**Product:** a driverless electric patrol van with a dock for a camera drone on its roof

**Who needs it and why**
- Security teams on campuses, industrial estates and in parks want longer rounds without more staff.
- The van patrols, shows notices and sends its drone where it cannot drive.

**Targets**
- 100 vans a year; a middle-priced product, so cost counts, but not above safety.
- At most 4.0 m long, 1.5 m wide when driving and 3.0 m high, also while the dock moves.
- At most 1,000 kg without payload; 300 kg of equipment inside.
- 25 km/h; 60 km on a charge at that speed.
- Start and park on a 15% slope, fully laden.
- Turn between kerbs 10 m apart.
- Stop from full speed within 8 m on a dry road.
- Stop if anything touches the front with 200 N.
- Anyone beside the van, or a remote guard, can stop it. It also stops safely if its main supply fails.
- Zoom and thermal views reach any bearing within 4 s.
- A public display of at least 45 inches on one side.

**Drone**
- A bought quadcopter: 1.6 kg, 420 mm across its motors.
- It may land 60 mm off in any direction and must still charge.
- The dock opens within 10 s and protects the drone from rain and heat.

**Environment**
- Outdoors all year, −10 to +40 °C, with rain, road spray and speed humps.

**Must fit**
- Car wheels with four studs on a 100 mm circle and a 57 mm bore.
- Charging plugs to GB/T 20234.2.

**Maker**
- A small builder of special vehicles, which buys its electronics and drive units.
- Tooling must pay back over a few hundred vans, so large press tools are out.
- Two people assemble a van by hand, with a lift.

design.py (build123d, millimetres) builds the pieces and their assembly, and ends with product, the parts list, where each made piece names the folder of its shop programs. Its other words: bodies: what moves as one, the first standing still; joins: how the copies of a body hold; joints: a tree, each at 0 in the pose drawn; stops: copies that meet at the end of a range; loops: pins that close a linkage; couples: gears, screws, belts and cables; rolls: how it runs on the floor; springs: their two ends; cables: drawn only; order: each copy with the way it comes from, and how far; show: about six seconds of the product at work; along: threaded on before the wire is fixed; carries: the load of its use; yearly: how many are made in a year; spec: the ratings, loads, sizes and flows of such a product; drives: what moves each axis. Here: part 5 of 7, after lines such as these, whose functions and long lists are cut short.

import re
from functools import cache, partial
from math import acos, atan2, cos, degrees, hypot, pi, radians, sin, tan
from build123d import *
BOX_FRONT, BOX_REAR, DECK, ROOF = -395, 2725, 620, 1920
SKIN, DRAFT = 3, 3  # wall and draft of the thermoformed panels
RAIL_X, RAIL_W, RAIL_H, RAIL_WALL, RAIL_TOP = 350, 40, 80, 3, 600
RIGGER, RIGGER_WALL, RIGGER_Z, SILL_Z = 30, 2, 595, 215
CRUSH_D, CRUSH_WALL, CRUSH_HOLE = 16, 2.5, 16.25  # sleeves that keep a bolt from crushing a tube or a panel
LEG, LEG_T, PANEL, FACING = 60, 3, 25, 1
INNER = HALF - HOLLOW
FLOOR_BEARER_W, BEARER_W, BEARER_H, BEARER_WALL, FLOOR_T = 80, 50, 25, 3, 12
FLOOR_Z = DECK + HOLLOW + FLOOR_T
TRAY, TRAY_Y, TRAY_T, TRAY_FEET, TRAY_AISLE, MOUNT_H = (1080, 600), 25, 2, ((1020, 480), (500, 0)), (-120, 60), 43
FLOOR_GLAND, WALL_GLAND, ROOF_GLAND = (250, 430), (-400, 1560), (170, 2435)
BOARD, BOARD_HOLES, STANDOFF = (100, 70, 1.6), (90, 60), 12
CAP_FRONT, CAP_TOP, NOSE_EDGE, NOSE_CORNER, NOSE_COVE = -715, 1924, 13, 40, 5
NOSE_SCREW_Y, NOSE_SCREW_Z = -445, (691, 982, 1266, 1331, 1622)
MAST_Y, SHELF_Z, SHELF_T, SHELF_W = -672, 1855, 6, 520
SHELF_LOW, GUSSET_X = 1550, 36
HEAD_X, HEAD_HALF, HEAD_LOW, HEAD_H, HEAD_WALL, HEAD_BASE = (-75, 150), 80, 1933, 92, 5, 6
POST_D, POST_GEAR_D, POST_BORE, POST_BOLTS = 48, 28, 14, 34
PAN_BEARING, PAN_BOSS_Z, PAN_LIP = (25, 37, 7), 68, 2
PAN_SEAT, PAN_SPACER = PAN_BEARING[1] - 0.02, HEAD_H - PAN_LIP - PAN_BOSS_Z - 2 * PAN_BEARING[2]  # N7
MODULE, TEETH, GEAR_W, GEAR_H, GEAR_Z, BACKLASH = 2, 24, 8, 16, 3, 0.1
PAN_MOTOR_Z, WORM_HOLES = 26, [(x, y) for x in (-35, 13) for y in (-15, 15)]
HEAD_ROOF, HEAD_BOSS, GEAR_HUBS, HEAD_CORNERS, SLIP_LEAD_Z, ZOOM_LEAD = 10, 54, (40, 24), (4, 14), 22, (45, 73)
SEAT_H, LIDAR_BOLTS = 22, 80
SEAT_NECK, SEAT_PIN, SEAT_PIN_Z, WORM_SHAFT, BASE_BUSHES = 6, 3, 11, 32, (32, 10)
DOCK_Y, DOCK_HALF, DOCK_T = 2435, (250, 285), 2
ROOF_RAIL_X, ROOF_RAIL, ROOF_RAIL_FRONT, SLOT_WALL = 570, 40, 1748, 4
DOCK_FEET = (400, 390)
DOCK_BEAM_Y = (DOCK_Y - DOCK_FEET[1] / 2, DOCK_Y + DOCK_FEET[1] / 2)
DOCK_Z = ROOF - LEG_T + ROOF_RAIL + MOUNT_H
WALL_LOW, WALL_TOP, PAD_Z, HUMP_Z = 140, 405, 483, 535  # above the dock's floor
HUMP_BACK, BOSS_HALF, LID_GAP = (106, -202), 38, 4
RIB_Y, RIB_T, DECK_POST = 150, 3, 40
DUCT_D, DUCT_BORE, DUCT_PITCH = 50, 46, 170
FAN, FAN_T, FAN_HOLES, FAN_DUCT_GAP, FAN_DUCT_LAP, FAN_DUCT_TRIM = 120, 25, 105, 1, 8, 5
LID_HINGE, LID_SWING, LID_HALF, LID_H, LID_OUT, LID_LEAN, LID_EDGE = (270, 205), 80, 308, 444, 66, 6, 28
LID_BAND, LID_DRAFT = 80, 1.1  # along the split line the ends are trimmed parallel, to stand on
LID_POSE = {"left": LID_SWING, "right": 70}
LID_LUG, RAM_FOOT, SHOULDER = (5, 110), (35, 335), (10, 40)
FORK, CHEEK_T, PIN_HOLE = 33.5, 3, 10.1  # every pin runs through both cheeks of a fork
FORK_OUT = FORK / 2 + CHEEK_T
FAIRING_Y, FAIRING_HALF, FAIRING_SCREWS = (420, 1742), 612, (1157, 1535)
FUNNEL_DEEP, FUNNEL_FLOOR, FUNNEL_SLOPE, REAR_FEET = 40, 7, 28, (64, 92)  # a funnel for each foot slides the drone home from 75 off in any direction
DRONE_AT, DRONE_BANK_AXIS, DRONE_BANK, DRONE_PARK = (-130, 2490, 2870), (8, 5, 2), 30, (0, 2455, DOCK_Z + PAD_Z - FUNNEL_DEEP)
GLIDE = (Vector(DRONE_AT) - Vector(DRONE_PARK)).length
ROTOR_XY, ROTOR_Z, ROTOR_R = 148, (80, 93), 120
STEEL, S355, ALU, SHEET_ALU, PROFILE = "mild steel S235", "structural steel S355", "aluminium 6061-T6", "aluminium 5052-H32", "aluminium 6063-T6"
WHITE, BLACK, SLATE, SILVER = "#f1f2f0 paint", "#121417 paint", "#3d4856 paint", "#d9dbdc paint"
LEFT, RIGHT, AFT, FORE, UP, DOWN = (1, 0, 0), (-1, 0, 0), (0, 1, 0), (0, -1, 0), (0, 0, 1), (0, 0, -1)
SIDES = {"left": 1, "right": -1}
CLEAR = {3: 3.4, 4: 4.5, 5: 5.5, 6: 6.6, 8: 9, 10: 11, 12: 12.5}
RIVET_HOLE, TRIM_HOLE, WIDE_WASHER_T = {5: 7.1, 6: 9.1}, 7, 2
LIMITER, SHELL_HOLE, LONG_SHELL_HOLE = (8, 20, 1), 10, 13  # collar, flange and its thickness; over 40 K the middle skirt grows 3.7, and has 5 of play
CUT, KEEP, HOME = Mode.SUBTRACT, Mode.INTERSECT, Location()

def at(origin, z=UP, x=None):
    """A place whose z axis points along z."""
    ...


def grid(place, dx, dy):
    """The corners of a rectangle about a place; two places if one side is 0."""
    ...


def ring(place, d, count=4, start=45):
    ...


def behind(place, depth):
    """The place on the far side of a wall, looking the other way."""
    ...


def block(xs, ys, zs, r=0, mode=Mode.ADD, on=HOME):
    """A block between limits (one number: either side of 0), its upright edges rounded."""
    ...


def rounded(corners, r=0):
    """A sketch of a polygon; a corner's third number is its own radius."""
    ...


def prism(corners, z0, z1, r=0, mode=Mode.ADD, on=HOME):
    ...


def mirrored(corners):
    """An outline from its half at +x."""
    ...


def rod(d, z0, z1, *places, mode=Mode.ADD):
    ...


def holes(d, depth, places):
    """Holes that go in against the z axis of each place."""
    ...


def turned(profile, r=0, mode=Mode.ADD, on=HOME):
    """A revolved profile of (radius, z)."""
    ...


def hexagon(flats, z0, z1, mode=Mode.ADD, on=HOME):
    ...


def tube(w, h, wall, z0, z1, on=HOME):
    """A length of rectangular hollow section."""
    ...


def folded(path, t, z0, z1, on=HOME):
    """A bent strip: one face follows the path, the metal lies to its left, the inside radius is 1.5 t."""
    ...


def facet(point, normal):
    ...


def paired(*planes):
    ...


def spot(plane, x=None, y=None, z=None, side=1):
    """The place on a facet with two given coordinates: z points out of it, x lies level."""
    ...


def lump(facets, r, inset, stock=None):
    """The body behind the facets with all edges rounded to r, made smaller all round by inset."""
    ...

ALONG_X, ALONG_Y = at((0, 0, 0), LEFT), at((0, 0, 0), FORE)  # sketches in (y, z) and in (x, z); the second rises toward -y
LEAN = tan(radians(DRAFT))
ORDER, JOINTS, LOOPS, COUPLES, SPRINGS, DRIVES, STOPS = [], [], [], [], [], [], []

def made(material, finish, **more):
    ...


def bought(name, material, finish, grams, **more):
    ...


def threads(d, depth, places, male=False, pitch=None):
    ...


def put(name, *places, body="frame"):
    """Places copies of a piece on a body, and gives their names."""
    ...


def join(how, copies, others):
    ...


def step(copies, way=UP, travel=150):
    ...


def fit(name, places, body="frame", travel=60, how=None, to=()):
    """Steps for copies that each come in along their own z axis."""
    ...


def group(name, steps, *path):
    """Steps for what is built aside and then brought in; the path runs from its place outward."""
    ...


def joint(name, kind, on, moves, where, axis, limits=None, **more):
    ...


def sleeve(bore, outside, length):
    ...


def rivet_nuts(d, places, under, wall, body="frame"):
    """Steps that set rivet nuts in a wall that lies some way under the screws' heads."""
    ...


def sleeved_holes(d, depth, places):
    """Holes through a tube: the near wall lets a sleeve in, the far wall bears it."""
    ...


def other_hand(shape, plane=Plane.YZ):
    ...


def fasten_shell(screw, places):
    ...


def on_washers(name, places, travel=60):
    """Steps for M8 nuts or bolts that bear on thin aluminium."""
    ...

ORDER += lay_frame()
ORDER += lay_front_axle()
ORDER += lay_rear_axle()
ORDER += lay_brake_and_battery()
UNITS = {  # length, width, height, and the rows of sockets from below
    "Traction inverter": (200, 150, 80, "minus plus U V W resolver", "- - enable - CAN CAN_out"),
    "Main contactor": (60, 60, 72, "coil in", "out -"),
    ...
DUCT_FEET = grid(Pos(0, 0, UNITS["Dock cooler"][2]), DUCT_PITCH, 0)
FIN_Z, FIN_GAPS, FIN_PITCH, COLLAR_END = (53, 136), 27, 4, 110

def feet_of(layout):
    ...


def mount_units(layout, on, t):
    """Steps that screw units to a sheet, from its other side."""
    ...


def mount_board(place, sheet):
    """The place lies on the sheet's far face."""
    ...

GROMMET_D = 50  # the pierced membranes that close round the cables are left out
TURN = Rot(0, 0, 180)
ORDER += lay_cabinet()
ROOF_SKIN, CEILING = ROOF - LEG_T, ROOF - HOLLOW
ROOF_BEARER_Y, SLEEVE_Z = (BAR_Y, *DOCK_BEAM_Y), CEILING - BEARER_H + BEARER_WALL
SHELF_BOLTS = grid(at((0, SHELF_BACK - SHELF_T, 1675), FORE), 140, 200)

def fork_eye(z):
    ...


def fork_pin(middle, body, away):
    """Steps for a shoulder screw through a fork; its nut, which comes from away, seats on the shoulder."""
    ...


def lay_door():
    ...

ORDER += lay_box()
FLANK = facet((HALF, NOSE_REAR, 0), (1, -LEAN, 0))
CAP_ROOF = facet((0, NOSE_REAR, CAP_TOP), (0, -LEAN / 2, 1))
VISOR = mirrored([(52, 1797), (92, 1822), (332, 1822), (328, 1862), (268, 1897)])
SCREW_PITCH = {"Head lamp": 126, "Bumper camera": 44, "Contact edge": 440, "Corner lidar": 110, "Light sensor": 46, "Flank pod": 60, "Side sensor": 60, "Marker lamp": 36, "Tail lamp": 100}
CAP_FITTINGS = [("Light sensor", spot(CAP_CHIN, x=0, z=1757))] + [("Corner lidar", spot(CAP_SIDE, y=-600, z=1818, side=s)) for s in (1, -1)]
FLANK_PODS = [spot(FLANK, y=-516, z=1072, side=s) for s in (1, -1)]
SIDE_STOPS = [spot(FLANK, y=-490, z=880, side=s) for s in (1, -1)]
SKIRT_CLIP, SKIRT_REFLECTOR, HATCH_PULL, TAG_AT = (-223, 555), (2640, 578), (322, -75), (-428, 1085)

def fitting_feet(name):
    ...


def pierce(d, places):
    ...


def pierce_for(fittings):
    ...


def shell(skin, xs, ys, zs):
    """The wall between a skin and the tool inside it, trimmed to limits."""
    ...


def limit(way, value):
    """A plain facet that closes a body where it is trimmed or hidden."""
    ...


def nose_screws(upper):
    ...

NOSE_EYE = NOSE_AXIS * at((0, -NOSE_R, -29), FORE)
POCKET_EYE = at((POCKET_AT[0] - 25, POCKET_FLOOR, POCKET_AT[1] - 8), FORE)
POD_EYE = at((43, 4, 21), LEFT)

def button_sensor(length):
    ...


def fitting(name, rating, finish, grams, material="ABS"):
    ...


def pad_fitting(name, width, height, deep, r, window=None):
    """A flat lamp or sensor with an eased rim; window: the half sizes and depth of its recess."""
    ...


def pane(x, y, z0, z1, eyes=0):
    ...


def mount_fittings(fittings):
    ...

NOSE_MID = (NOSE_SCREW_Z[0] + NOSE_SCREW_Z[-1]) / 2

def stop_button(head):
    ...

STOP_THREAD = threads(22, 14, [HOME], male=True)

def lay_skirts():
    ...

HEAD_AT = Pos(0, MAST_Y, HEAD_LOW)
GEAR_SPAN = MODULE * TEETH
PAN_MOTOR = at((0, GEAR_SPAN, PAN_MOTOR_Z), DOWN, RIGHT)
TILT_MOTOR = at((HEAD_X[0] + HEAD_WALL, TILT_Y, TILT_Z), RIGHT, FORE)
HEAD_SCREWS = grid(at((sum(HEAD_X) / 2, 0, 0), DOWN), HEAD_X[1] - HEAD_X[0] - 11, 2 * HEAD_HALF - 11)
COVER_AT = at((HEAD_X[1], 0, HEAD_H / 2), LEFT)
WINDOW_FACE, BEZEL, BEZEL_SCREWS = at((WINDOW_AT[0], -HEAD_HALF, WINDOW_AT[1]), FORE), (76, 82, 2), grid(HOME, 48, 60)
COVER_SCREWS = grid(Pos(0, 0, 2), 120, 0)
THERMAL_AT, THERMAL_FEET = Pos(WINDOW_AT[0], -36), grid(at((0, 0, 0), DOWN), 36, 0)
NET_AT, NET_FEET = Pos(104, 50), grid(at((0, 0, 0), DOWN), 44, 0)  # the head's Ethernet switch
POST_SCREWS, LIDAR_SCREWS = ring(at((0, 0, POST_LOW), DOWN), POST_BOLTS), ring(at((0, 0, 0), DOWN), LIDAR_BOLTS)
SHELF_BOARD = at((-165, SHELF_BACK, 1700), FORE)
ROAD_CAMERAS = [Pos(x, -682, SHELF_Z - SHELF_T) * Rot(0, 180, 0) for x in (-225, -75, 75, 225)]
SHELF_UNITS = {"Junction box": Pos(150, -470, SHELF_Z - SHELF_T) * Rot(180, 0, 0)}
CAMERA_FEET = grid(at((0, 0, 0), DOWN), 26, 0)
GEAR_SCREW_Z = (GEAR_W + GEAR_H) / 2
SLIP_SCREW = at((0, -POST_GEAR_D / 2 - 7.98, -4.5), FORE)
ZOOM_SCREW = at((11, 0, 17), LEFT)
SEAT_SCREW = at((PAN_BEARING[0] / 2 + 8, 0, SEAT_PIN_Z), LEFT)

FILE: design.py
def lay_head():
    pan, tilt = "camera head", "zoom camera"
    tilt_at, pan_at = HEAD_AT * TILT_MOTOR, HEAD_AT * PAN_MOTOR
    block_copy, post = put("Mast block", HEAD_AT, body=pan), put("Mast post", HEAD_AT)
    upper = step(block_copy)
    spacer_z = PAN_BOSS_Z + PAN_BEARING[2]
    for z in (spacer_z + PAN_SPACER, PAN_BOSS_Z):
        seat = HEAD_AT * Pos(0, 0, z)
        upper += step(join("press", put("Pan bearing outer", seat, body=pan), block_copy) + put("Pan bearing inner", seat), DOWN)
        if z > spacer_z:
            upper += step(put("Pan spacer", HEAD_AT * Pos(0, 0, spacer_z), body=pan), DOWN) + step(put("Inner spacer", HEAD_AT * Pos(0, 0, spacer_z)), DOWN)
    upper += [{"put": put("Worm motor", tilt_at, body=pan) + put("Worm motor shaft", tilt_at, body=tilt), "path": [[WORM_SHAFT + 3, 0, 0], [0, 0, -120]]}]
    upper += fit("Tilt seal", [tilt_at * Pos(0, 0, 1)], pan, how="press", to=block_copy)
    upper += fit("Screw M4x12", [tilt_at * Pos(x, y, HEAD_WALL) for x, y in WORM_HOLES], pan) + fit("Zoom camera", [tilt_at], tilt) + fit("Set screw", [tilt_at * ZOOM_SCREW], tilt)
    upper += fit("Head grommet", [HEAD_AT * at((HEAD_X[0], *ZOOM_LEAD), RIGHT)], pan, how="snap", to=block_copy)
    upper += fit("Thermal window", [window := HEAD_AT * WINDOW_FACE], pan, how="glue", to=block_copy)
    upper += fit("Window bezel", [window], pan) + fit("Screw M4x8", [window * p * Pos(0, 0, BEZEL[2]) for p in BEZEL_SCREWS], pan)
    upper += fit("Head cover", [HEAD_AT * COVER_AT], pan) + fit("Screw M4x8", [HEAD_AT * COVER_AT * p for p in COVER_SCREWS], pan)

    gear_at, pinion_at = HEAD_AT * Pos(0, 0, GEAR_Z) * Rot(0, 0, 180 + 180 / TEETH), HEAD_AT * Pos(0, GEAR_SPAN, GEAR_Z) * TURN
    base = put("Head base", HEAD_AT, body=pan)
    bushes = [s for name, y in (("Post bush", 0), ("Pinion bush", GEAR_SPAN)) for s in fit(name, [HEAD_AT * Pos(0, y, -HEAD_BASE)], pan, how="press", to=base)]
    steps = step(post) + group("head base", step(base) + bushes, (0, 0, 150)) + fit("Pan gear", [gear_at], travel=150) + fit("Set screw", [gear_at * at((POST_GEAR_D / 2 + 7.98, 0, GEAR_SCREW_Z), LEFT)])
    drive = step(put("Worm motor", pan_at, body=pan) + put("Worm motor shaft", pan_at, body="pan pinion")) + step(put("Pan pinion", pinion_at, body="pan pinion"), DOWN)
    drive += fit("Set screw", [pinion_at * at((11, 0, GEAR_SCREW_Z), LEFT)], "pan pinion")
    steps += fit("Motor stand", [HEAD_AT * Pos(-WORM_HOLES[0][0], GEAR_SPAN)], pan) + group("pan drive", drive, (0, 0, 150))
    steps += fit("Screw M4x40", [pan_at * Pos(x, y, PAN_MOTOR_Z + HEAD_BASE) for x, y in WORM_HOLES[:2]], pan)
    slip = HEAD_AT * Pos(0, 0, PAN_BOSS_Z - 28)
    steps += step(put("Slip ring case", slip, body=pan) + put("Slip ring core", slip)) + fit("Set screw", [slip * SLIP_SCREW])
    steps += step(join("press", put("Post seal", spot(CAP_ROOF, x=0, y=MAST_Y) * Pos(0, 0, -0.6)), post), DOWN)
    steps += fit("Thermal camera", [HEAD_AT * THERMAL_AT], pan) + step(put("Head switch", HEAD_AT * NET_AT, body=pan), LEFT) + group("mast block", upper, (0, 0, 200))
    steps += fit("Screw M4x12", [HEAD_AT * p * Pos(0, 0, HEAD_BASE) for p in HEAD_SCREWS + [THERMAL_AT * f for f in THERMAL_FEET] + [NET_AT * f for f in NET_FEET]], pan)
    seat, lidar = HEAD_AT * Pos(0, 0, HEAD_H), HEAD_AT * Pos(0, 0, HEAD_H + SEAT_H)
    hub = put("Lidar seat", seat)
    top = step(hub) + step(join("press", put("Pan seal", seat), hub), DOWN) + fit("Lidar", [lidar]) + fit("Screw M5x12", [lidar * p * Pos(0, 0, 6) for p in LIDAR_SCREWS])
    steps += group("lidar", top, (0, 0, 100)) + fit("Seat pin", [seat * at((-8, 0, SEAT_PIN_Z), RIGHT)], how="press", to=hub + post) + fit("Set screw", [seat * SEAT_SCREW])

    joint("camera pan", "hinge", "frame", pan, (HEAD_AT * Pos(0, 0, PAN_BOSS_Z + 12)).position, UP, [-180, 180])
    joint("camera tilt", "hinge", pan, tilt, tilt_at.position, RIGHT, [-20, 90])
    joint("pan pinion", "hinge", pan, "pan pinion", pan_at.position, UP)
    COUPLES.append({"follows": "pan pinion", "drive": "camera pan", "ratio": 1, "between": ["Pan pinion-1", "Pan gear-1"]})
    DRIVES.append({"joint": "camera tilt", "by": ["Worm motor-1", "Worm motor shaft-1"], "rated": 2, "peak": 3.5, "speed": 40, "brake": True})
    DRIVES.append({"joint": "camera pan", "by": ["Worm motor-2", "Worm motor shaft-2"], "rated": 2, "peak": 3.3, "speed": 60, "brake": True})
    return group("mast", steps, (0, 0, 150)) + fit("Screw M5x16", [HEAD_AT * p * Pos(0, 0, SHELF_T) for p in POST_SCREWS], travel=25)


def lay_nose():
    shelf = put("Mast shelf")
    gussets = join("weld", put("Mast gusset", *[Pos(s * GUSSET_X, 0) * ALONG_X for s in (1, -1)]), shelf)  # TIG
    aside = step(shelf) + step(gussets, DOWN) + mount_board(SHELF_BOARD, shelf) + mount_units(SHELF_UNITS, HOME, SHELF_T)
    aside += fit("Road camera", ROAD_CAMERAS) + fit("Screw M4x12", [c * p * Pos(0, 0, SHELF_T) for c in ROAD_CAMERAS for p in CAMERA_FEET])
    steps = group("mast shelf", aside, (0, -200, 0)) + fit("Bolt M8x45", SHELF_BOLTS) + on_washers("Lock nut M8", [behind(p, SHELF_T + PANEL) for p in SHELF_BOLTS])
    for k, turn in enumerate((0, 180)):
        bracket = join("glue", put("Nose bracket", Pos(0, 0, NOSE_MID) * Rot(0, turn, 0)), ["Corner post-1" if k else "Mirrored corner post-1"])
        steps += step(bracket, FORE) + rivet_nuts(5, [spot(FLANK, y=NOSE_SCREW_Y, z=z, side=1 - 2 * k) for z in NOSE_SCREW_Z], SKIN, bracket)
    panel = put("Upper nose")
    aside = step(panel) + step(join("glue", put("Visor", at((0, CAP_FRONT + 2 * SKIN, VISOR[0][1]), FORE)), panel), AFT, 350) + mount_fittings(CAP_FITTINGS)
    for side, s in SIDES.items():
        pocket, eye = join("glue", put(f"{side.capitalize()} pocket"), panel), POCKET_EYE.position
        aside += step(pocket, FORE) + fit("Bullet camera", [at((s * eye.X, eye.Y, eye.Z), FORE)], how="glue", to=pocket)
    steps += group("upper nose", aside, (0, -400, 0)) + fasten_shell("Nose screw", nose_screws(True)) + fit("Screw cap", nose_screws(True), how="glue", to=panel) + lay_head()
    panel = put("Lower nose")
    aside = step(panel) + fit("Microphone", [NOSE_EYE], how="glue", to=panel)
    aside += fit("Stop button", SIDE_STOPS) + fit("Panel nut", [behind(p, SKIN) for p in SIDE_STOPS])
    for (side, s), place in zip(SIDES.items(), FLANK_PODS):
        pod, eye = put(f"{side.capitalize()} flank pod", place), POD_EYE.position
        feet = [place * p for p in fitting_feet("Flank pod")]
        inserts = fit("Pod insert", feet, how="press", to=pod)
        aside += group(f"{side} flank pod", step(pod) + inserts, (150 * s, 0, 0)) + fit("Screw M4x10", [p * Pos(0, 0, SKIN) for p in feet])
        aside += fit("Bullet camera", [place * at((s * eye.X, eye.Y, eye.Z), (s, 0, 0))], how="glue", to=pod)
        aside += fit("Identity tag", [spot(FLANK, None, *TAG_AT, s)], how="glue", to=panel)
    return steps + group("lower nose", aside, (0, -400, 0)) + fasten_shell("Nose screw", nose_screws(False)) + fit("Screw cap", nose_screws(False), how="glue", to=panel)


ORDER += lay_nose() + lay_skirts()

# ======== Roof rails and fairing ========
FAIRING_SIDE = facet((FAIRING_HALF, 0, ROOF), (1, 0, LEAN))
FAIRING_SCREW_Z, SIDE_PLATE_Y = ROOF + 24, (2123, 2745)
RAIL_TOPS = [Pos(0, y - DOCK_Y, ROOF_RAIL / 2) for y in DOCK_BEAM_Y]
PLATE_SCREWS = (-140, 285)


@made(PROFILE, SILVER)
def make_roof_rail():
    with BuildPart() as part:
        tube(ROOF_RAIL, ROOF_RAIL, 3, DOCK_Y - BOX_REAR + LEG + 3, DOCK_Y - ROOF_RAIL_FRONT, ALONG_Y)
        holes(CRUSH_HOLE, ROOF_RAIL, RAIL_TOPS)
    return part.part


@made(PROFILE, "#565c64 paint")
def make_slot_rail():
    half, ends = ROOF_RAIL / 2, (DOCK_Y - SIDE_PLATE_Y[1], DOCK_Y - ROOF_RAIL_FRONT)
    with BuildPart() as part:
        block(half, half, ends, 2, on=ALONG_Y)
        block(half - 9, half - SLOT_WALL, ends, 2, CUT, ALONG_Y)
        for groove in grid(ALONG_Y, ROOF_RAIL, 20):
            block(5, 3, ends, 1, CUT, groove)
        sleeved_holes(CLEAR[8], ROOF_RAIL, [behind(p, ROOF_RAIL) for p in RAIL_TOPS])
        holes(5, 9, [at((s * half, y, 0), (s, 0, 0)) for y in PLATE_SCREWS for s in (1, -1)])
    return part.part


@made(SHEET_ALU, "#565c64 paint")
def make_rail_plate():
    with BuildPart() as part:
        block(tuple(y - DOCK_Y for y in SIDE_PLATE_Y), (-14, 36), (0, 3), 3)
        holes(CLEAR[5], 3, [Pos(y, 0, 3) for y in PLATE_SCREWS])
        holes(16, 3, [Pos(y, 18, 3) for y in (-175, -105, 285)])
    return part.part


@made(PROFILE, SILVER)
def make_dock_beam():
    half = ROOF_RAIL_X - ROOF_RAIL / 2
    with BuildPart() as part:
        tube(ROOF_RAIL, ROOF_RAIL, 3, -half, half, ALONG_X)
        holes(CLEAR[10], 3, grid(Pos(0, 0, ROOF_RAIL / 2), DOCK_FEET[0], 0))
        holes(28, 3, grid(at((0, 0, -ROOF_RAIL / 2), DOWN), DOCK_FEET[0], 0))
    return part.part


@cache
def fairing_skin(inset):
    front, rear = FAIRING_Y
    facets = paired(FAIRING_SIDE, facet((0, front, 1962), (0, -0.057, 1)), facet((0, front, 1940), (0, -0.5, 1)), facet((0, rear, ROOF), (0, 1, LEAN)), facet((0, rear, 1992), (0, 0.7, 1)),
                    facet((FAIRING_HALF, front, 1936), (1, -0.012, 0.35)), limit(DOWN, ROOF - 60))
    return lump(facets, 16, inset)


def fairing_screws(side):
    return [spot(FAIRING_SIDE, y=y, z=FAIRING_SCREW_Z, side=side) for y in FAIRING_SCREWS]


@made("ABS", WHITE)
def make_fairing():
    with BuildPart() as part:
        shell(fairing_skin, 700, (0, 2000), (ROOF + 0.5, 2200))
        pierce(SHELL_HOLE, fairing_screws(1) + fairing_screws(-1))
    return part.part


@made(SHEET_ALU, "aluminium")
def make_fairing_cleat():
    inner, half = FAIRING_SIDE.offset(-SKIN), (FAIRING_SCREWS[1] - FAIRING_SCREWS[0]) / 2
    with BuildPart() as part:
        folded([(FAIRING_HALF - 40, ROOF), *[(spot(inner, y=0, z=z).position.X, z) for z in (ROOF, FAIRING_SCREW_Z + 10)]], 3, -half - 25, half + 25, ALONG_Y)
        holes(RIVET_HOLE[5], SKIN + 3, [spot(FAIRING_SIDE, y=s * half, z=FAIRING_SCREW_Z) for s in (1, -1)])
    return part.part


# ======== Drone dock; its origin is the middle of its floor, and each half is the other turned round ========
DOCK_AT = Pos(0, DOCK_Y, DOCK_Z)
DX, DY = DOCK_HALF
BLOCK_Y, BLOCK_W = RIB_Y + RIB_T + FORK / 2, FORK - 4.5
BLOCK_BOLTS = [at((DX, BLOCK_Y, LID_HINGE[1] + dz), LEFT) for dz in (-21, 21)]
RAM_Y = RIB_Y - FORK / 2
CHEEK_Y = [RAM_Y - FORK_OUT] + [s * BLOCK_Y + y for s in (1, -1) for y in (-FORK_OUT, FORK / 2)]  # the faces toward -y
FOOT_BLOCK, FOOT_BACK = 40, 36
FOOT_AT = at((RAM_FOOT[0] - FOOT_BACK, RIB_Y, RAM_FOOT[1]), FORE)
FOOT_BOLTS = grid(HOME, 22, 0)
CARRIER_HALF, CARRIER_SPAN, TORQUE_TUBE_Z = 245, (14, 150), 55
WALL_SCREWS = [at((s * DX, y, WALL_LOW + 14), (s, 0, 0)) for s in (1, -1) for y in (50, 240)]
GRILLE_AT = at((0, DY, 285), AFT, RIGHT)
GRILLE_SCREWS, GRILLE_T = grid(HOME, 430, 120), 4
FAN_SCREWS, SLOT_PITCH = grid(HOME, FAN_HOLES, FAN_HOLES)[::3], 16
LID_LEAD = at((DX, 30, LID_HINGE[1]), LEFT)  # the lid's safety edges are wired along its hinge line
DOCK_STOP = at((DX, -95, 362), LEFT)
DOCK_UNITS = {"Dock cooler": HOME, "Dock charger": Pos(-188, -20), "Dock fuse block": Pos(ROOF_GLAND[0], -135)}
DOCK_BOARD = at((-148, RIB_Y + RIB_T, 375), FORE)  # on the rear rib, above the grilles' slots
HOOD, HOOD_AT, HOOD_LUGS = (112, 84, 44), DOCK_BOARD * Pos(0, 0, RIB_T), Pos(0, -30)
HOOD_SCREWS = grid(HOOD_LUGS * Pos(0, 0, 3), 126, 0)
DECK_SCREWS = grid(Pos(0, 238, PAD_Z), 370, 0)
FUNNELS = Pos(0, DRONE_PARK[1] - DOCK_Y, PAD_Z - FUNNEL_DEEP)
FRONT_FUNNELS, REAR_FUNNEL = grid(FUNNELS * Pos(0, -ROTOR_XY), 2 * ROTOR_XY, 0), FUNNELS * Pos(0, REAR_FEET[1])
DECK_VENTS, BOSS_Y = grid(Pos(0, 0, PAD_Z), DUCT_PITCH, 0), LID_HALF - 4
DECK_LAMP = spot(facet((0, -BOSS_Y, WALL_TOP), (0, -1, LEAN)), x=0, z=440)
LID_WALL = LID_OUT * cos(radians(LID_LEAN)) - SKIN  # from the hinge to the inside of the lid's wall
LID_FRAME = Rot(0, -LID_LEAN, 0)
LID_NOTCH = [(4, -20), (-28, 143, 15), (-85, 195, 15), (-213, 183, 15), (-285, 280), (-285, -20)]
LID_SILL, LID_SILL_T = [(-190, 305), (12, 294.5, 25), (41, 262.5, 25)], 20  # follows the inside of the lid
LID_SILL_AT = Pos(0, 0, WALL_TOP + 2 - LID_HINGE[1])
LID_SCREWS = grid(LID_FRAME * at((LID_WALL + SKIN, 0, 110), LEFT), 180, 0)
LID_REFLECTOR = spot(facet((LID_BAND - LID_HINGE[0], 0.3 - LID_HALF, 0), (LEAN, -1, 0)), x=-20, z=310) * Rot(0, 0, 90)
LID_RAM = "ball-screw linear actuator 24 V 2 A, 750 N, holds 2 kN, stroke 125, with brake, Hall sensor and limit switches"
RAM_FROM = Vector(RAM_FOOT[0], RAM_Y, RAM_FOOT[1])


def lid_place(angle):
    return Pos(LID_HINGE[0], 0, LID_HINGE[1]) * Rot(0, angle, 0)


def ram_line(angle):
    """From eye to eye of the actuator."""
    return (lid_place(angle) * Pos(LID_LUG[0], RAM_Y, LID_LUG[1])).position - RAM_FROM


RAM_L = ram_line(0).length
RAM_RANGE = {side: [round(ram_line(end).length - ram_line(angle).length, 1) for end in (0, LID_SWING)] for side, angle in LID_POSE.items()}


def either_side(places):
    return [at((s * p.position.X, p.position.Y, p.position.Z), (s, 0, 0)) for p in places for s in (1, -1)]


@made(SHEET_ALU, BLACK)
def make_dock_plinth():
    """Holds sealed units only; rain that passes the grilles runs out at its open corners."""
    x, y, t, h = DX - DOCK_T, DY - DOCK_T - 1, DOCK_T, WALL_LOW + 28
    with BuildPart() as part:
        folded(mirrored([(-x, h), (-x, 0)]), t, 2.5 * t - y, y - 2.5 * t, ALONG_Y)
        folded(mirrored([(-y, h), (-y, 0)]), t, 2.5 * t - x, x - 2.5 * t, ALONG_X)
        holes(CLEAR[10], t, grid(Pos(0, 0, t), *DOCK_FEET))
        holes(GROMMET_D, t, [Pos(ROOF_GLAND[0], ROOF_GLAND[1] - DOCK_Y, t)])
        holes(CLEAR[5], t, feet_of(DOCK_UNITS))
        holes(3.4, 2 * t, WALL_SCREWS + [TURN * p for p in WALL_SCREWS])
    return part.part


def grille_outline(grow):
    x, y = 206 + grow, 94 + grow
    return mirrored([(x - 12, -y), (x, 12 - y), (x, y - 36), (x - 36, y)])

@made(SHEET_ALU, "#e4e5e9 paint")
def make_dock_wall():
    with BuildPart() as part:
        folded(mirrored([(DX, 0.5), (DX, DY)]), DOCK_T, WALL_LOW, WALL_TOP)
        prism(grille_outline(0), -5, 5, 8, CUT, GRILLE_AT)
        block(22, (-48, 46), 5, 10, CUT, at((DX, RAM_Y, 290), LEFT))  # the actuator's rod passes here
        holes(CLEAR[4], DOCK_T, WALL_SCREWS + [GRILLE_AT * p for p in GRILLE_SCREWS])
        holes(CLEAR[6], DOCK_T, either_side(BLOCK_BOLTS))
        holes(22.5, DOCK_T, [TURN * DOCK_STOP])
        holes(10, DOCK_T, [LID_LEAD])
    return part.part


@made(SHEET_ALU, SLATE)
def make_grille_bezel():
    with BuildPart() as part:
        prism(grille_outline(18), 0, 3, 14)
        prism(grille_outline(-2), 0, 3, 8, CUT)
        block((-112, -78), 100, (0, 3))
        holes(CLEAR[4], 3, [p * Pos(0, 0, 3) for p in GRILLE_SCREWS])
    return part.part


@made(SHEET_ALU, "#232b36 paint")
def make_dock_grille():
    with BuildPart() as part:
        block(226, 106, (-GRILLE_T, 0), 6)
        with Locations(*[(x, SLOT_PITCH * k) for k in range(-4, 5) for x in (-158, 98, 166)]):
            Box(62, 6, 10, mode=CUT)
        for k, length in enumerate((66, 96, 110, 114, 110, 96, 66), -3):  # over the fan: 6,600 mm2
            with Locations((0, SLOT_PITCH * k)):
                Box(length, 10, 10, mode=CUT)
        holes(4, GRILLE_T, GRILLE_SCREWS + FAN_SCREWS)
    return part.part


@bought("fan 24 V 5 W, 120 x 25, 170 m3/h, 70 Pa, IP68, with finger guard", "PBT", "black plastic", 160)
def make_dock_fan():
    """Blows toward +z."""
    with BuildPart() as part:
        block(FAN / 2, FAN / 2, (-FAN_T, 0), 6)
        rod(FAN - 6, -FAN_T, 0, mode=CUT)
        rod(44, -FAN_T, -1)
        with Locations(*[p * Rot(35, 0, 0) for p in ring(Pos(0, 0, -12), 78, 7)]):
            Box(38, 22, 1.5)
        holes(CLEAR[4], FAN_T, grid(HOME, FAN_HOLES, FAN_HOLES))
    return part.part


FAN_DUCT_Y = (COLLAR_END - 2 * FAN_DUCT_LAP, DY - DOCK_T - GRILLE_T - FAN_T + FAN_DUCT_LAP)
FAN_DUCT_FLOOR = DOCK_T + FIN_Z[0] - 3 - 2 * FAN_DUCT_GAP


@cache
def fan_duct_skin(inset):
    """As moulded, with both mouths still closed."""
    start, end = FAN_DUCT_Y[0] - FAN_DUCT_TRIM, FAN_DUCT_Y[1] + FAN_DUCT_TRIM
    t, half, fan_z = SKIN - inset, FAN / 2 + FAN_DUCT_GAP, GRILLE_AT.position.Z
    floor, roof, inner, outer = FAN_DUCT_FLOOR - t, DOCK_T + FIN_Z[1] + 3 + t, RIB_Y + 28 - t, FAN_DUCT_Y[1] - 22 + t
    with BuildPart() as part:
        prism([(start, floor), (outer, floor, 70 + t), (outer, fan_z - half - t, 12 - t), (end, fan_z - half - t), (end, fan_z + half + t),
               (inner, fan_z + half + t, 74 + t), (inner, roof, 22 - t), (start, roof)], -half - t, half + t, on=ALONG_X)
        fillet([e for e in part.edges() if abs(e.center().X) > half - 1 and start + 1 < e.center().Y < end - 1], 6 + t)
    return part.part


@made("PA6", "black plastic")
def make_fan_duct():
    """Hangs on a collar of the cooler in polyurethane adhesive, passes under the rib and rises to slip over a fan; rain leaves by the hole in its floor"""
    with BuildPart() as part:
        shell(fan_duct_skin, FAN, FAN_DUCT_Y, (0, WALL_TOP))
        pierce(6, [Pos(0, RIB_Y, FAN_DUCT_FLOOR)])
    return part.part


@bought("rubber grommet for a 10 mm hole in 2 mm sheet, for a 3 mm cable", "rubber", "black rubber", 1)
def make_lid_grommet():
    with BuildPart() as part:
        turned([(1.5, 1.5), (7, 1.5), (7, 0), (5, 0), (5, -DOCK_T), (5.7, -DOCK_T), (5, -DOCK_T - 1.5), (1.5, -DOCK_T - 1.5)])
    return part.part


@made(SHEET_ALU, "aluminium")
def make_dock_rib():
    x, low, top = DX - DOCK_T, WALL_LOW + 31, PAD_Z - SKIN - DECK_POST
    with BuildPart() as part:
        folded(mirrored([(-x, RIB_Y + 40), (-x, RIB_Y)]), RIB_T, low, WALL_TOP - 5)
        folded([(RIB_Y + 100, top), (RIB_Y, top), (RIB_Y, low)], RIB_T, -200, 200, ALONG_X)
        block(110, (RIB_Y + 36, DY), (top - 5, top + 5), 10, CUT)
        block(170, (low + 28, 300), 200, 20, CUT, ALONG_Y)  # air passage
        holes(CLEAR[6], DOCK_T + RIB_T, either_side(BLOCK_BOLTS))
        holes(PIN_HOLE, RIB_T, [FOOT_AT * Pos(FOOT_BACK, 0)])
        holes(CLEAR[6], RIB_T, [FOOT_AT * p for p in FOOT_BOLTS])
        holes(CLEAR[5], SKIN + DECK_POST + RIB_T, DECK_SCREWS)
        holes(4.2, RIB_T, grid(HOOD_AT, *BOARD_HOLES))
        holes(3.4, 3 + RIB_T, [HOOD_AT * p for p in HOOD_SCREWS])
    return part.part


POST_ENDS = [HOME, behind(HOME, DECK_POST)]


@bought("hexagon spacer 10 x 40, M5 at both ends", "stainless steel", "stainless steel", 24, threads=threads(5, 10, POST_ENDS))
def make_deck_post():
    with BuildPart() as part:
        hexagon(10, -DECK_POST, 0)
        holes(5, 10, POST_ENDS)
    return part.part


@made("PA12", "black plastic")
def make_board_hood():
    """Keeps drips and spray off the dock's board; the leads leave downward"""
    x, y, deep = HOOD[0] / 2, HOOD[1] / 2, HOOD[2]
    with BuildPart() as part:
        block(x, y, (0, deep), 4)
        block(x + 13, 10, (0, 3), 4, on=HOOD_LUGS)
        block(x - 2, y - 2, (0, deep - 2), 2, CUT)
        block(42, (-y, 2 - y), (0, deep - 8), mode=CUT)
        holes(CLEAR[4], 3, HOOD_SCREWS)
    return part.part


@made("PVC", "grey plastic")
def make_air_duct():
    """From a spigot of the cooler to a vent in the deck"""
    return sleeve(DUCT_BORE, DUCT_D, PAD_Z - SKIN - DOCK_T - UNITS["Dock cooler"][2] - 1)


@bought("round vent grille with a 46 mm spigot", "ASA", "#232b36 plastic", 12)
def make_deck_vent():
    with BuildPart() as part:
        rod(DUCT_BORE + 10, 0, 3)
        add(Pos(0, 0, -20) * sleeve(DUCT_BORE - 4, DUCT_BORE - 0.4, 20))
        with GridLocations(0, 7, 1, 4):
            Box(32, 5, 8, mode=CUT)
    return part.part


@bought("LED landing light 18 mm, 24 V 1 W", "PC", "#dfe8ee plastic", 12)
def make_deck_lamp():
    return button_sensor(18)


@made(ALU, "aluminium")
def make_foot_block():
    """With the rib and a cheek it makes the fork for the actuator's foot"""
    with BuildPart() as part:
        block(FOOT_BLOCK / 2, FOOT_BLOCK / 2, (0, FORK))
        holes(CLEAR[6], FORK, [p * Pos(0, 0, FORK) for p in FOOT_BOLTS])
    return part.part


@made(SHEET_ALU, "aluminium")
def make_foot_cheek():
    with BuildPart() as part:
        block((-FOOT_BLOCK / 2, FOOT_BACK + 12), 12, (0, CHEEK_T), 11)
        holes(CLEAR[6], CHEEK_T, [p * Pos(0, 0, CHEEK_T) for p in FOOT_BOLTS])
        holes(PIN_HOLE, CHEEK_T, [Pos(FOOT_BACK, 0, CHEEK_T)])
    return part.part


@cache
def dock_deck_skin(inset):
    def tier(x, ys, low, top, lean, r, *more):
        return lump(paired(facet((x, 0, low), (1, 0, lean)), facet((0, ys[0], low), (0, -1, lean)), facet((0, ys[1], low), (0, 1, lean)), limit(UP, top), limit(DOWN, low - 30), *more), r, inset)

    slope, rise = tan(radians(FUNNEL_SLOPE)), FUNNEL_DEEP + 6
    r, sunk = FUNNEL_FLOOR + inset * tan(radians(FUNNEL_SLOPE / 2)), Pos(0, 0, -inset)
    flank = [(r, 0), (r + rise / slope, rise)]
    with BuildPart() as part:
        add(tier(DX + 1, (-DY - 1, DY + 1), WALL_TOP, WALL_TOP + 28, LEAN, 8))
        add(tier(DX - 6, (12 - DY, DY - 12), WALL_TOP + 10, PAD_Z, LEAN, 8, *[facet((200, s * 250, PAD_Z), (0.5, s * 0.3, 1)) for s in (1, -1)]))
        for ends in ((-BOSS_Y, 60 - DY), (DY - 60, BOSS_Y)):  # bosses that close the notch between the shut lids
            add(tier(BOSS_HALF, ends, WALL_TOP, PAD_Z - 10, LEAN, 8))
        prism(mirrored(flank), -REAR_FEET[0] / 2, REAR_FEET[0] / 2, mode=CUT, on=sunk * REAR_FUNNEL * ALONG_X)
        for foot in FRONT_FUNNELS + grid(REAR_FUNNEL, REAR_FEET[0], 0):
            turned([(0, 0), *flank, (0, rise)], mode=CUT, on=sunk * foot)
        add(tier(140, (24 - DY, 0), PAD_Z, HUMP_Z, 0.3, 14, facet((*HUMP_BACK, PAD_Z), (0.5, 0.87, 1))))  # raised body that the drone noses up to
    return part.part


COIL, COIL_Y = (80, 44, 12), -20
CONTACT_AT = Pos(0, DRONE_PARK[1] - DOCK_Y + COIL_Y, PAD_Z)
SCREW_PITCH["Charging pad"] = 50


@made("ABS", "#4d5a6b paint")
def make_dock_deck():
    with BuildPart() as part:
        shell(dock_deck_skin, 400, 400, (WALL_TOP + 0.5, 700))
        pierce(CLEAR[5], DECK_SCREWS + [TURN * p for p in DECK_SCREWS])
        pierce_for([("Charging pad", CONTACT_AT)])
        pierce(DUCT_BORE, DECK_VENTS)
        pierce(5, FRONT_FUNNELS + [REAR_FUNNEL])  # drains
        pierce(18, [DECK_LAMP])
    return part.part


@fitting("Charging pad", "inductive drone charging pad 230 W with presence sensor", "black plastic", 260)
def make_charging_pad():
    """The lids shut only while it senses the drone seated; after a miss the drone lifts and lands again."""
    return pad_fitting("Charging pad", *COIL, 12)


@bought("emergency stop button 22 mm, low 40 mm head, 2 NC", "PA6", "#1c1416 plastic", 50, threads=STOP_THREAD)
def make_dock_stop_button():
    return stop_button(10)


HINGE_BLOCK = [(DX - LID_HINGE[0], -29, 0), (-6, -29, 3), (-6, -13, 6), (13, -13, 12), (13, 13, 12), (-6, 13, 6), (-6, 29, 3), (DX - LID_HINGE[0], 29, 0)]


@made(ALU, BLACK)
def make_hinge_block():
    with BuildPart() as part:
        prism(HINGE_BLOCK, -BLOCK_W / 2, BLOCK_W / 2)
        holes(12, BLOCK_W, [Pos(0, 0, BLOCK_W / 2)])
        holes(6, 14, [at((DX - LID_HINGE[0], p.position.Z - LID_HINGE[1], 0), RIGHT) for p in BLOCK_BOLTS])
    return part.part


@bought("flanged polymer bush 10 x 12 x 12", "PA6", "beige plastic", 1)
def make_hinge_bush():
    with BuildPart() as part:
        turned([(5.03, -12), (6.02, -12), (6.02, 0), (9, 0), (9, 1.8), (5.03, 1.8)])
    return part.part


SHOULDER_SCREW_D = 10  # shoulder diameter, h8
SHOULDER_SCREW_L = 40  # shoulder length, +0.25 / 0
SHOULDER_SCREW_M = 8  # thread, major diameter
SHOULDER_SCREW_PITCH = 1.25  # thread pitch
SHOULDER_SCREW_B = 13  # thread length below the shoulder, neck included
SHOULDER_SCREW_NECK = 6.25  # neck diameter between thread and shoulder
SHOULDER_SCREW_NECKW = 2.8  # neck length, without thread
SHOULDER_SCREW_RELIEF = 2  # grinding relief under the head, where the shoulder doesn't guide
SHOULDER_SCREW_HEAD = 16  # head diameter
SHOULDER_SCREW_K = 7  # head height
SHOULDER_SCREW_HEX = 5  # hexagon socket, across flats
SHOULDER_SCREW_SOCKET = 4.2  # socket depth


@bought("shoulder screw 10 x 40, M8, ISO 7379, 12.9", "alloy steel 12.9", "blackened steel", 38.9, threads=threads(8, SHOULDER_SCREW_B - SHOULDER_SCREW_NECKW, [Pos(0, 0, -SHOULDER_SCREW_NECKW)], male=True))
def make_shoulder_screw():
    down = (Align.CENTER, Align.CENTER, Align.MAX)
    with BuildPart() as screw:
        with Locations((0, 0, SHOULDER_SCREW_L + SHOULDER_SCREW_K)):
            Cylinder(SHOULDER_SCREW_HEAD / 2, SHOULDER_SCREW_K, align=down)
        chamfer(screw.edges().group_by(Axis.Z)[-1], 0.04 * SHOULDER_SCREW_HEAD)
        with BuildSketch(Plane.XY.offset(SHOULDER_SCREW_L + SHOULDER_SCREW_K)):
            RegularPolygon(SHOULDER_SCREW_HEX / 2, 6, major_radius=False)
        extrude(amount=-SHOULDER_SCREW_SOCKET, mode=Mode.SUBTRACT)
        with Locations((0, 0, SHOULDER_SCREW_L)):
            Cylinder(0.47 * SHOULDER_SCREW_D, SHOULDER_SCREW_RELIEF, align=down)
        with Locations((0, 0, SHOULDER_SCREW_L - SHOULDER_SCREW_RELIEF)):
            Cylinder(SHOULDER_SCREW_D / 2, SHOULDER_SCREW_L - SHOULDER_SCREW_RELIEF, align=down)  # the ground shoulder
        chamfer(screw.edges().group_by(Axis.Z)[0], 0.03 * SHOULDER_SCREW_D)
        Cylinder(SHOULDER_SCREW_NECK / 2, SHOULDER_SCREW_NECKW, align=down)
        with Locations((0, 0, -SHOULDER_SCREW_NECKW)):
            Cylinder(SHOULDER_SCREW_M / 2, SHOULDER_SCREW_B - SHOULDER_SCREW_NECKW, align=down)  # the thread, at its major diameter
        chamfer(screw.edges().group_by(Axis.Z)[0], 0.6 * SHOULDER_SCREW_PITCH)
    return screw.part


@cache
def dock_lid_skin(inset):
    """Shut, about its hinge; the split line lies toward -x."""
    side = facet((LID_OUT, 0, 0), (1, 0, tan(radians(LID_LEAN))))
    ends = [facet((LID_BAND - LID_HINGE[0], s * (LID_HALF - 0.3), 0), (lean, s, 0)) for s in (1, -1) for lean in (tan(radians(LID_DRAFT)), LEAN)]
    bevels = [facet((LID_OUT, s * (LID_HALF - 44), 0), (1, s * 0.9, tan(radians(LID_LEAN)))) for s in (1, -1)]
    return lump([side, *ends, *bevels, facet((-LID_HINGE[0], 0, LID_H), (LEAN, 0, 1)), limit(RIGHT, -400), limit(DOWN, -50)], LID_EDGE, inset)


def lid_notch(side):
    return at((0, side * LID_HALF, 0), (0, side, 0)) * rounded([(c[0], -side * c[1], *c[2:]) for c in LID_NOTCH])


@made("ABS", "#dcdde3 paint", inside="#12181c paint")
def make_dock_lid():
    with BuildPart() as part:
        shell(dock_lid_skin, (LID_GAP - LID_HINGE[0], 200), LID_HALF, (0, 600))
        for s in (1, -1):
            extrude(lid_notch(s), 60, both=True, mode=CUT)
        pierce(CLEAR[5], LID_SCREWS)
    return part.part


@made("rubber EPDM", "black rubber")
def make_lid_lip():
    """A strip on top of the lid that sheds rain from the split line."""
    with BuildPart() as part:
        block((-LID_GAP - 0.5, 16), LID_HALF - LID_EDGE - 4, (0, 3))
    return part.part


@bought("self-adhesive EPDM lip seal 15 x 5, 0.95 m, with anti-pinch contact strip, trips at 25 N", "rubber", "black rubber", 60)
def make_lid_seal():
    """Runs inside the rim along the split line, where it is squeezed from 4.6 to 4"""
    rim = LID_GAP - LID_HINGE[0]
    with BuildPart() as leg:
        add(dock_lid_skin(SKIN))
        block((rim, rim + 10), 400, (260, 600), mode=KEEP)
    with BuildPart() as part:
        add(dock_lid_skin(SKIN / 2))
        block((rim - LID_GAP - 0.6, rim), 400, (260, 600), mode=KEEP)
        add(leg.part)
        add(dock_lid_skin(2 * SKIN), mode=CUT)
    return part.part


@made("foam", "black rubber")
def make_lid_sill():
    """Closes the gap between the shut lid and the deck's rim, and is squeezed 1 against it"""
    split_line, side, end = BOSS_HALF - 1 - LID_HINGE[0], DX - 0.5 - LID_HINGE[0], DY - 0.5
    with BuildPart() as part:
        half = [(side, end, 8), (split_line, end), (split_line, LID_SILL[0][1]), *LID_SILL]
        prism(half + [(c[0], -c[1], *c[2:]) for c in half[::-1]], 0, LID_SILL_T)
        add(make_sill_edge(), mode=CUT)
    return part.part


@bought("self-adhesive anti-pinch contact strip 8 x 20, 540 long, trips at 25 N", "rubber", "black rubber", 45)
def make_sill_edge():
    """Is the sill's face toward the deck's rim"""
    face = DX - 0.5 - LID_HINGE[0]
    with BuildPart() as part:
        block((face, face + 8), DY - 15, (0, LID_SILL_T))
    return part.part


@bought("self-adhesive reflector 50 x 12", "acrylic", "#6b7683 plastic", 2)
def make_lid_reflector():
    return pane(25, 6, 0, 2)


@bought("self-adhesive polyethylene foam block 90 x 40 x 60", "foam", "black rubber", 8)
def make_drone_pad():
    """Presses the parked drone into the deck's hollows when the lid shuts"""
    with BuildPart() as part:
        block((11, 51), 45, (-SKIN - 60, -SKIN))
    return part.part


@made(STEEL, "#20242a paint")
def make_lid_carrier():
    """Spreads the actuator's force over the lid's wall"""
    with BuildPart() as part:
        block(CARRIER_HALF, CARRIER_SPAN, (LID_WALL - CHEEK_T, LID_WALL), 10, on=ALONG_X)
        holes(RIVET_HOLE[5], SKIN + CHEEK_T, [LID_FRAME.inverse() * p for p in LID_SCREWS])
    return part.part


@made(STEEL, "#20242a paint")
def make_lid_cheek():
    (low, top), wall = CARRIER_SPAN, LID_WALL - CHEEK_T
    lug = (LID_FRAME.inverse() * Pos(LID_LUG[0], 0, LID_LUG[1])).position
    with BuildPart() as part:
        prism([(-13, -13, 12), (14, -13, 8), (40, low), (wall, low), (wall, top), (40, top), (0, 124, 10), (-13, 40, 20)], -CHEEK_T, 0)
        holes(PIN_HOLE, CHEEK_T, [HOME, Pos(lug.X, lug.Z)])
    return part.part


@made(STEEL, "#20242a paint")
def make_lid_tube():
    """Keeps the lid from twisting between its driven and its idle hinge"""
    with BuildPart() as part:
        tube(RIGGER, RIGGER, RIGGER_WALL, -RIB_Y, CHEEK_Y[0])
    return part.part


@bought(LID_RAM, "aluminium", "aluminium", 950)
def make_lid_actuator():
    with BuildPart() as part:
        block(9, 9, (0, 16))
        block(16, (-17, 54), (14, 48), 12)  # gear case
        rod(30, 48, 200)
        rod(31, 48, 135, Pos(0, 36))  # motor
        rod(18.1, 40, 200, mode=CUT)
        fork_eye(0)
    return part.part


@bought(LID_RAM, "stainless steel", "chrome", 210)
def make_lid_rod():
    with BuildPart() as part:
        rod(18, 40.2, RAM_L)
        fork_eye(RAM_L)
    return part.part


def lay_roof():
    low = ROOF_SKIN + ROOF_RAIL / 2
    rails = put("Roof rail", *grid(Pos(0, DOCK_Y, low), 2 * ROOF_RAIL_X, 0))
    feet = grid(Pos(0, DOCK_Y, DOCK_Z - MOUNT_H), *DOCK_FEET)
    rack = step(rails[:1]) + step(join("weld", put("Dock beam", *[Pos(0, y, low) for y in DOCK_BEAM_Y]), rails), LEFT) + step(rails[1:], LEFT)  # TIG
    steps = group("roof rack", rack + fit("Isolator", feet) + fit("Bolt M10x16", [behind(p, 3) for p in feet]), (0, 0, 200))
    for s in SIDES.values():
        place = Pos(s * ROOF_RAIL_X, DOCK_Y, low + ROOF_RAIL)
        steps += fit("Rack sleeve", [Pos(s * ROOF_RAIL_X, y, SLEEVE_Z) for y in DOCK_BEAM_Y], travel=150, how="glue", to=["Roof core-1"])  # the sealant closes the roof
        steps += fit("Slot rail", [place]) + fit("Bolt M8x150", [place * p for p in RAIL_TOPS], travel=170)
        steps += on_washers("Lock nut M8", [behind(place * p, 2 * ROOF_RAIL + PANEL + BEARER_H) for p in RAIL_TOPS])
        steps += step(put("Rail plate", place * at((s * (ROOF_RAIL + 3) / 2 - 1.5, 0, 0), LEFT)), (s, 0, 0))
        steps += fit("Screw M5x10", [place * at((s * (ROOF_RAIL / 2 + 3), y, 0), (s, 0, 0)) for y in PLATE_SCREWS])
    for k, turn in enumerate((HOME, TURN)):
        cleat = join("glue", put("Fairing cleat", Pos(0, sum(FAIRING_SCREWS) / 2) * turn), [f"Top rail-{k + 1}"])
        steps += step(cleat) + rivet_nuts(5, fairing_screws(1 - 2 * k), SKIN, cleat)
    return steps + step(put("Fairing")) + fasten_shell("Screw M5x16", fairing_screws(1) + fairing_screws(-1))


def lay_dock():
    plinth, floor = put("Dock plinth", DOCK_AT), DOCK_AT * Pos(0, 0, DOCK_T)
    base = step(plinth) + mount_units(DOCK_UNITS, floor, DOCK_T) + fit("Grommet", [Pos(*ROOF_GLAND, DOCK_Z + DOCK_T)], how="snap", to=plinth)
    for half in (DOCK_AT, DOCK_AT * TURN):
        base.append({"put": join("glue", put("Fan duct", half), ["Dock cooler-1"]), "path": [list(Plane(half).y_dir * (2 * FAN_DUCT_LAP + 3)), [0, 0, 300]]})
    steps = group("dock plinth", base, (0, 0, 200)) + fit("Bolt M10x12", grid(floor, *DOCK_FEET))
    halves = dict(zip(SIDES, (DOCK_AT, DOCK_AT * TURN)))
    for side, half in halves.items():
        face = half * GRILLE_AT
        inward, fan = -Plane(face).z_dir, face * Pos(0, 0, -DOCK_T - GRILLE_T)
        wall = step(put("Dock wall", half)) + step(put("Dock grille", face * Pos(0, 0, -DOCK_T)), inward, 300) + fit("Grille bezel", [face])
        wall += fit("Screw M4x10", [face * p * Pos(0, 0, 3) for p in GRILLE_SCREWS])
        blowing_aft = fan if side == "left" else fan * Pos(0, 0, -FAN_T) * Rot(0, 180, 0)  # in at the front, out at the rear
        wall += step(put("Dock fan", blowing_aft), inward, 300) + fit("Screw M4x30", [behind(fan * p, FAN_T) for p in FAN_SCREWS])
        wall += fit("Lid grommet", [half * LID_LEAD], how="snap", to=wall[0]["put"])
        posts = [half * p * Pos(0, 0, -SKIN) for p in DECK_SCREWS]
        rib = step(put("Dock rib", half)) + fit("Deck post", posts) + fit("Screw M5x10", [behind(p, DECK_POST + RIB_T) for p in posts])
        if side == "left":
            standoffs, *board = mount_board(half * DOCK_BOARD, ["Dock rib-1"])
            rib.append(standoffs)
        wall += group(f"rib of the {side} drive", rib, (0, 0, 300))
        for s in (1, -1):
            place = half * at((s * LID_HINGE[0], BLOCK_Y, LID_HINGE[1]), AFT, (s, 0, 0))
            pillow = put("Hinge block", place)
            bushes = fit("Hinge bush", [place * Pos(0, 0, BLOCK_W / 2), behind(place, BLOCK_W / 2)], how="press", to=pillow)
            wall += group(pillow[0].lower(), step(pillow) + bushes, Plane(place).x_dir * 60)
        wall += fit("Screw M6x16", [behind(half * p, DOCK_T + RIB_T) for p in either_side(BLOCK_BOLTS)])
        wall += fit("Dock stop button", [half * TURN * DOCK_STOP]) + fit("Panel nut", [behind(half * TURN * DOCK_STOP, DOCK_T)])
        steps += group(f"dock wall of the {side} drive", wall, inward * -(FAN_DUCT_LAP + 4), (0, 0, 300)) + fit("Small panel screw", [half * p for p in WALL_SCREWS])
    for k, (side, half) in enumerate(halves.items()):
        lid, case, piston, place, axis = f"{side} lid", f"{side} lid actuator", f"{side} lid rod", half * lid_place(LID_POSE[side]), Plane(half).y_dir
        cover = put("Dock lid", place, body=lid)
        leaning, screws = place * LID_FRAME, [place * p for p in LID_SCREWS]
        inward, carrier = -Plane(leaning).x_dir, join("glue", put("Lid carrier", leaning, body=lid), cover)
        cheeks = join("weld", put("Lid cheek", *[leaning * Pos(0, y) * ALONG_Y for y in CHEEK_Y], body=lid), carrier)
        stiffener = join("weld", put("Lid tube", leaning * at((LID_WALL - CHEEK_T - RIGGER / 2, 0, TORQUE_TUBE_Z), AFT), body=lid), carrier)
        weldment = step(carrier) + step(cheeks, inward) + step(stiffener, inward) + rivet_nuts(5, screws, SKIN, carrier, lid)
        aside = step(cover) + group(f"{lid} carrier", weldment, -Plane(place).x_dir * 400) + fit("Nose screw", screws, lid)
        rim = place * Pos(LID_GAP - LID_HINGE[0], 0, LID_H - LID_GAP * LEAN) * Rot(0, DRAFT, 0)
        aside += fit("Lid lip", [rim], lid, how="glue", to=cover) + step(join("glue", put("Drone pad", rim, body=lid), cover), -Plane(rim).z_dir)
        aside += step(join("glue", put("Lid seal", place, body=lid), cover), -Plane(place).x_dir)
        sill = join("glue", put("Lid sill", place * LID_SILL_AT, body=lid), cover)
        aside += step(sill, -Plane(place).x_dir, 350) + step(join("glue", put("Sill edge", place * LID_SILL_AT, body=lid), sill), -Plane(place).x_dir, 350)
        aside += fit("Lid reflector", [place * LID_REFLECTOR], lid, how="glue", to=cover)
        steps += group(lid, aside, Plane(half).x_dir * 300)
        for s in (1, -1):
            steps += fork_pin(place * at((0, s * BLOCK_Y, 0), (0, s, 0)), lid, (0, 0, 400))
        ram, out = half * at(RAM_FROM, ram_line(LID_POSE[side]), AFT), ram_line(LID_POSE[side]).length - RAM_L
        line = Plane(ram).z_dir
        steps += [{"put": put("Lid actuator", ram, body=case) + put("Lid rod", ram * Pos(0, 0, out), body=piston), "path": [list(line * -158), list(axis * -12), [0, 0, 300]]}]
        foot, bolts = half * FOOT_AT, [half * FOOT_AT * p for p in FOOT_BOLTS]
        steps += fit("Foot block", [foot]) + fit("Foot cheek", [foot * Pos(0, 0, FORK)]) + fit("Bolt M6x50", [p * Pos(0, 0, FORK + CHEEK_T) for p in bolts])
        steps.append({"put": put("Lock nut M6", *[behind(p, RIB_T) for p in bolts]), "path": [list(axis * 38), [0, 0, 300]]})
        steps += fork_pin(half * at(RAM_FROM, FORE), "frame", axis * 80 + Vector(0, 0, 300)) + fork_pin(place * at((LID_LUG[0], RAM_Y, LID_LUG[1]), FORE), lid, (0, 0, 400))
        joint(f"{lid} hinge", "hinge", "frame", lid, (place * Pos(0, BLOCK_Y)).position, axis)
        joint(f"{case} eye", "hinge", "frame", case, ram.position, axis)
        joint(lid, "slide", case, piston, ram.position + line * 180, line, RAM_RANGE[side])  # swings the lid through 80 deg
        LOOPS.append({"between": [piston, lid], "at": list(ram.position + line * (RAM_L + out)), "axis": list(axis)})
        DRIVES.append({"joint": lid, "by": [f"Lid actuator-{k + 1}", f"Lid rod-{k + 1}"], "rated": 750, "peak": 1000, "speed": 22, "brake": True})
    steps += board + [{"put": put("Board hood", DOCK_AT * HOOD_AT), "path": [[0, 2 - HOOD[2], 0], [30, 0, 0], [0, 0, 300]]}]
    steps += fit("Small panel screw", [DOCK_AT * HOOD_AT * p for p in HOOD_SCREWS])
    steps += fit("Air duct", [floor * p for p in DUCT_FEET], how="glue", to=["Dock cooler-1"])
    top = put("Dock deck", DOCK_AT)
    deck = step(top) + mount_fittings([("Charging pad", DOCK_AT * CONTACT_AT)])
    deck += fit("Deck vent", [DOCK_AT * p for p in DECK_VENTS], how="glue", to=top) + fit("Deck lamp", [DOCK_AT * DECK_LAMP], how="glue", to=top)
    return steps + group("dock deck", deck, (0, 0, 200)) + fit("Screw M5x10", [half * p for half in halves.values() for p in DECK_SCREWS])


ORDER += lay_roof() + lay_dock() + lay_door()

# ======== Drone, bought; its origin lies between its feet ========
DRONE = "camera quadcopter drone 1.6 kg, 420 mm, with four brushless motors and its own battery"
ROTORS = grid(Pos(0, -ROTOR_XY, ROTOR_Z[0]), 2 * ROTOR_XY, 0) + grid(at((0, ROTOR_XY, ROTOR_Z[1]), DOWN), 2 * ROTOR_XY, 0)  # the rear pair hangs under its arms
ROTOR_SENSES = (1, -1, -1, 1)  # anticlockwise from above is 1; diagonal rotors turn the same way
FUSELAGE = [(-108, 44, 118, 136), (-80, 84, 106, 146), (-35, 100, 68, 150), (30, 100, 58, 148), (85, 88, 60, 140), (110, 60, 76, 128)]  # y, width, bottom, top

@bought(DRONE, "PA6-GF30", "#46484c plastic", 1280)
def make_drone_body():
    with BuildPart() as part:
        for y, width, low, top in FUSELAGE:
            with BuildSketch(Plane.XZ.offset(-y)), Locations((0, (low + top) / 2)):
                RectangleRounded(width, top - low, min(width, top - low) / 3.5)
        loft()
        for rotor in ROTORS:
            tip = (rotor * Pos(0, 0, -24)).position
            root = Vector(tip.X * 0.2, tip.Y * 0.3, 86 if tip.Y < 0 else 118)
            rod(15, 0, (tip - root).length, at(root, tip - root))
            end = [(0, -ROTOR_Z[0]), (6, -ROTOR_Z[0]), (9, -44)] if tip.Y < 0 else [(0, -60), (11, -60, 3), (11, -47), (8, -44), (8, -40)]  # leg or antenna
            turned([*end, (15, -36), (15, -16), (17, -16), (17, -0.2), (0, -0.2)], on=rotor)
        for foot in grid(Pos(0, REAR_FEET[1]), REAR_FEET[0], 0):
            turned([(0, 0), (5, 0), (8, 82), (0, 82)], on=foot)
        block(COIL[0] / 2 - 6, COIL[1] / 2, (FUNNEL_DEEP + COIL[2] + 3, 80), 8, on=Pos(0, COIL_Y))  # charging coil
        holes(5.1, 16, ROTORS)
        rod(12, -4, 10, *[at((s * 50, y, 122), (s, 0, 0)) for s in (1, -1) for y in (-24, 10)], mode=CUT)  # obstacle cameras
    return part.part


@bought(DRONE, "aluminium", "#141517 plastic", 200)
def make_drone_gimbal():
    with BuildPart() as part:
        block(29, (-108, -58), (43, 86), 8)
        fillet(part.edges().group_by(Axis.Z)[0], 6)
        rod(26, 86, 120, Pos(0, -80))
        add(make_drone_body(), mode=CUT)
        holes(18, 3, grid(at((0, -108, 66), FORE), 22, 0))
    return part.part


@bought(DRONE, "PA6-GF30", "#2c2d30 plastic", 30)
def make_drone_rotor():
    with BuildPart() as part:
        rod(5, -15.8, 0)
        turned([(0, 0), (15, 0), (15, 14, 3), (0, 15)])
        for turn in (HOME, TURN):
            loft([turn * at((r, 0, 8), LEFT) * Rot(0, 0, twist) * rounded(mirrored([(chord / 2, -1), (chord / 2, 1)])) for r, chord, twist in ((10, 12, 20), (45, 25, 18), (ROTOR_R, 9, 8))])
    return part.part


@bought(DRONE, "PA6-GF30", "#2c2d30 plastic", 30)
def make_mirrored_drone_rotor():
    """Lifts when it turns clockwise."""
    return other_hand(make_drone_rotor(), Plane.XZ)


def lay_drone():
    place, glide = Location(DRONE_AT, DRONE_BANK_AXIS, DRONE_BANK), Vector(DRONE_AT) - Vector(DRONE_PARK)
    copies = put("Drone body", place, body="drone") + put("Drone gimbal", place, body="drone")
    # The drone flies freely
    limits = {"slide": [-GLIDE, 0], "turn": [-DRONE_BANK, 0]}
    joint("flight", "turn-slide", "frame", "drone", DRONE_AT, glide.normalized(), limits, about=list(Vector(DRONE_BANK_AXIS).normalized()), loose=True, after={"flight.turn": -DRONE_BANK})
    for k, (rotor, sense, angle) in enumerate(zip(ROTORS, ROTOR_SENSES, (100, 55, 40, 130)), 1):
        copies += put("Drone rotor" if sense > 0 else "Mirrored drone rotor", place * rotor * Rot(0, 0, angle), body=f"rotor {k}")
        joint(f"rotor {k}", "hinge", "drone", f"rotor {k}", (place * rotor).position, Plane(place).z_dir)
        DRIVES.append({"joint": f"rotor {k}", "by": ["Drone body-1", copies[-1]], "rated": 0.1, "peak": 0.2, "speed": 39000, "brake": False})
    return step(copies)


ORDER += lay_drone()


# ======== Harness and brake lines ========
# The clips and ties that hold the cables every 300 mm are left out
CABLES, BEND = [], 3.5  # bend radius in diameters
ORANGE, BLUE, GREEN = "#e8731a rubber", "#27508f rubber", "#7fae2b rubber"  # 72 V, data and earth
LOOM_Z, SPUR_Z, CEILING_RUN, WALL_RUN, TRAY_RUN = RAIL_TOP + 11, DECK - 5, CEILING - BEARER_H - 26, INNER - BEARER_H - 22, FLOOR_Z + 180
AISLE_Y = TRAY_Y + sum(TRAY_AISLE) / 2
BEHIND_SHELL = 36  # the straight length behind a fitting
HEAVY, DATA, COAX, RING_LEAD = 13, 5, 3, 2.8  # diameters: 50 mm2 in silicone, CAN or Ethernet, GMSL, the slip ring's leads


def to(x=None, y=None, z=None):
    return x, y, z


def ahead(place, distance):
    return (place * Pos(0, 0, distance)).position
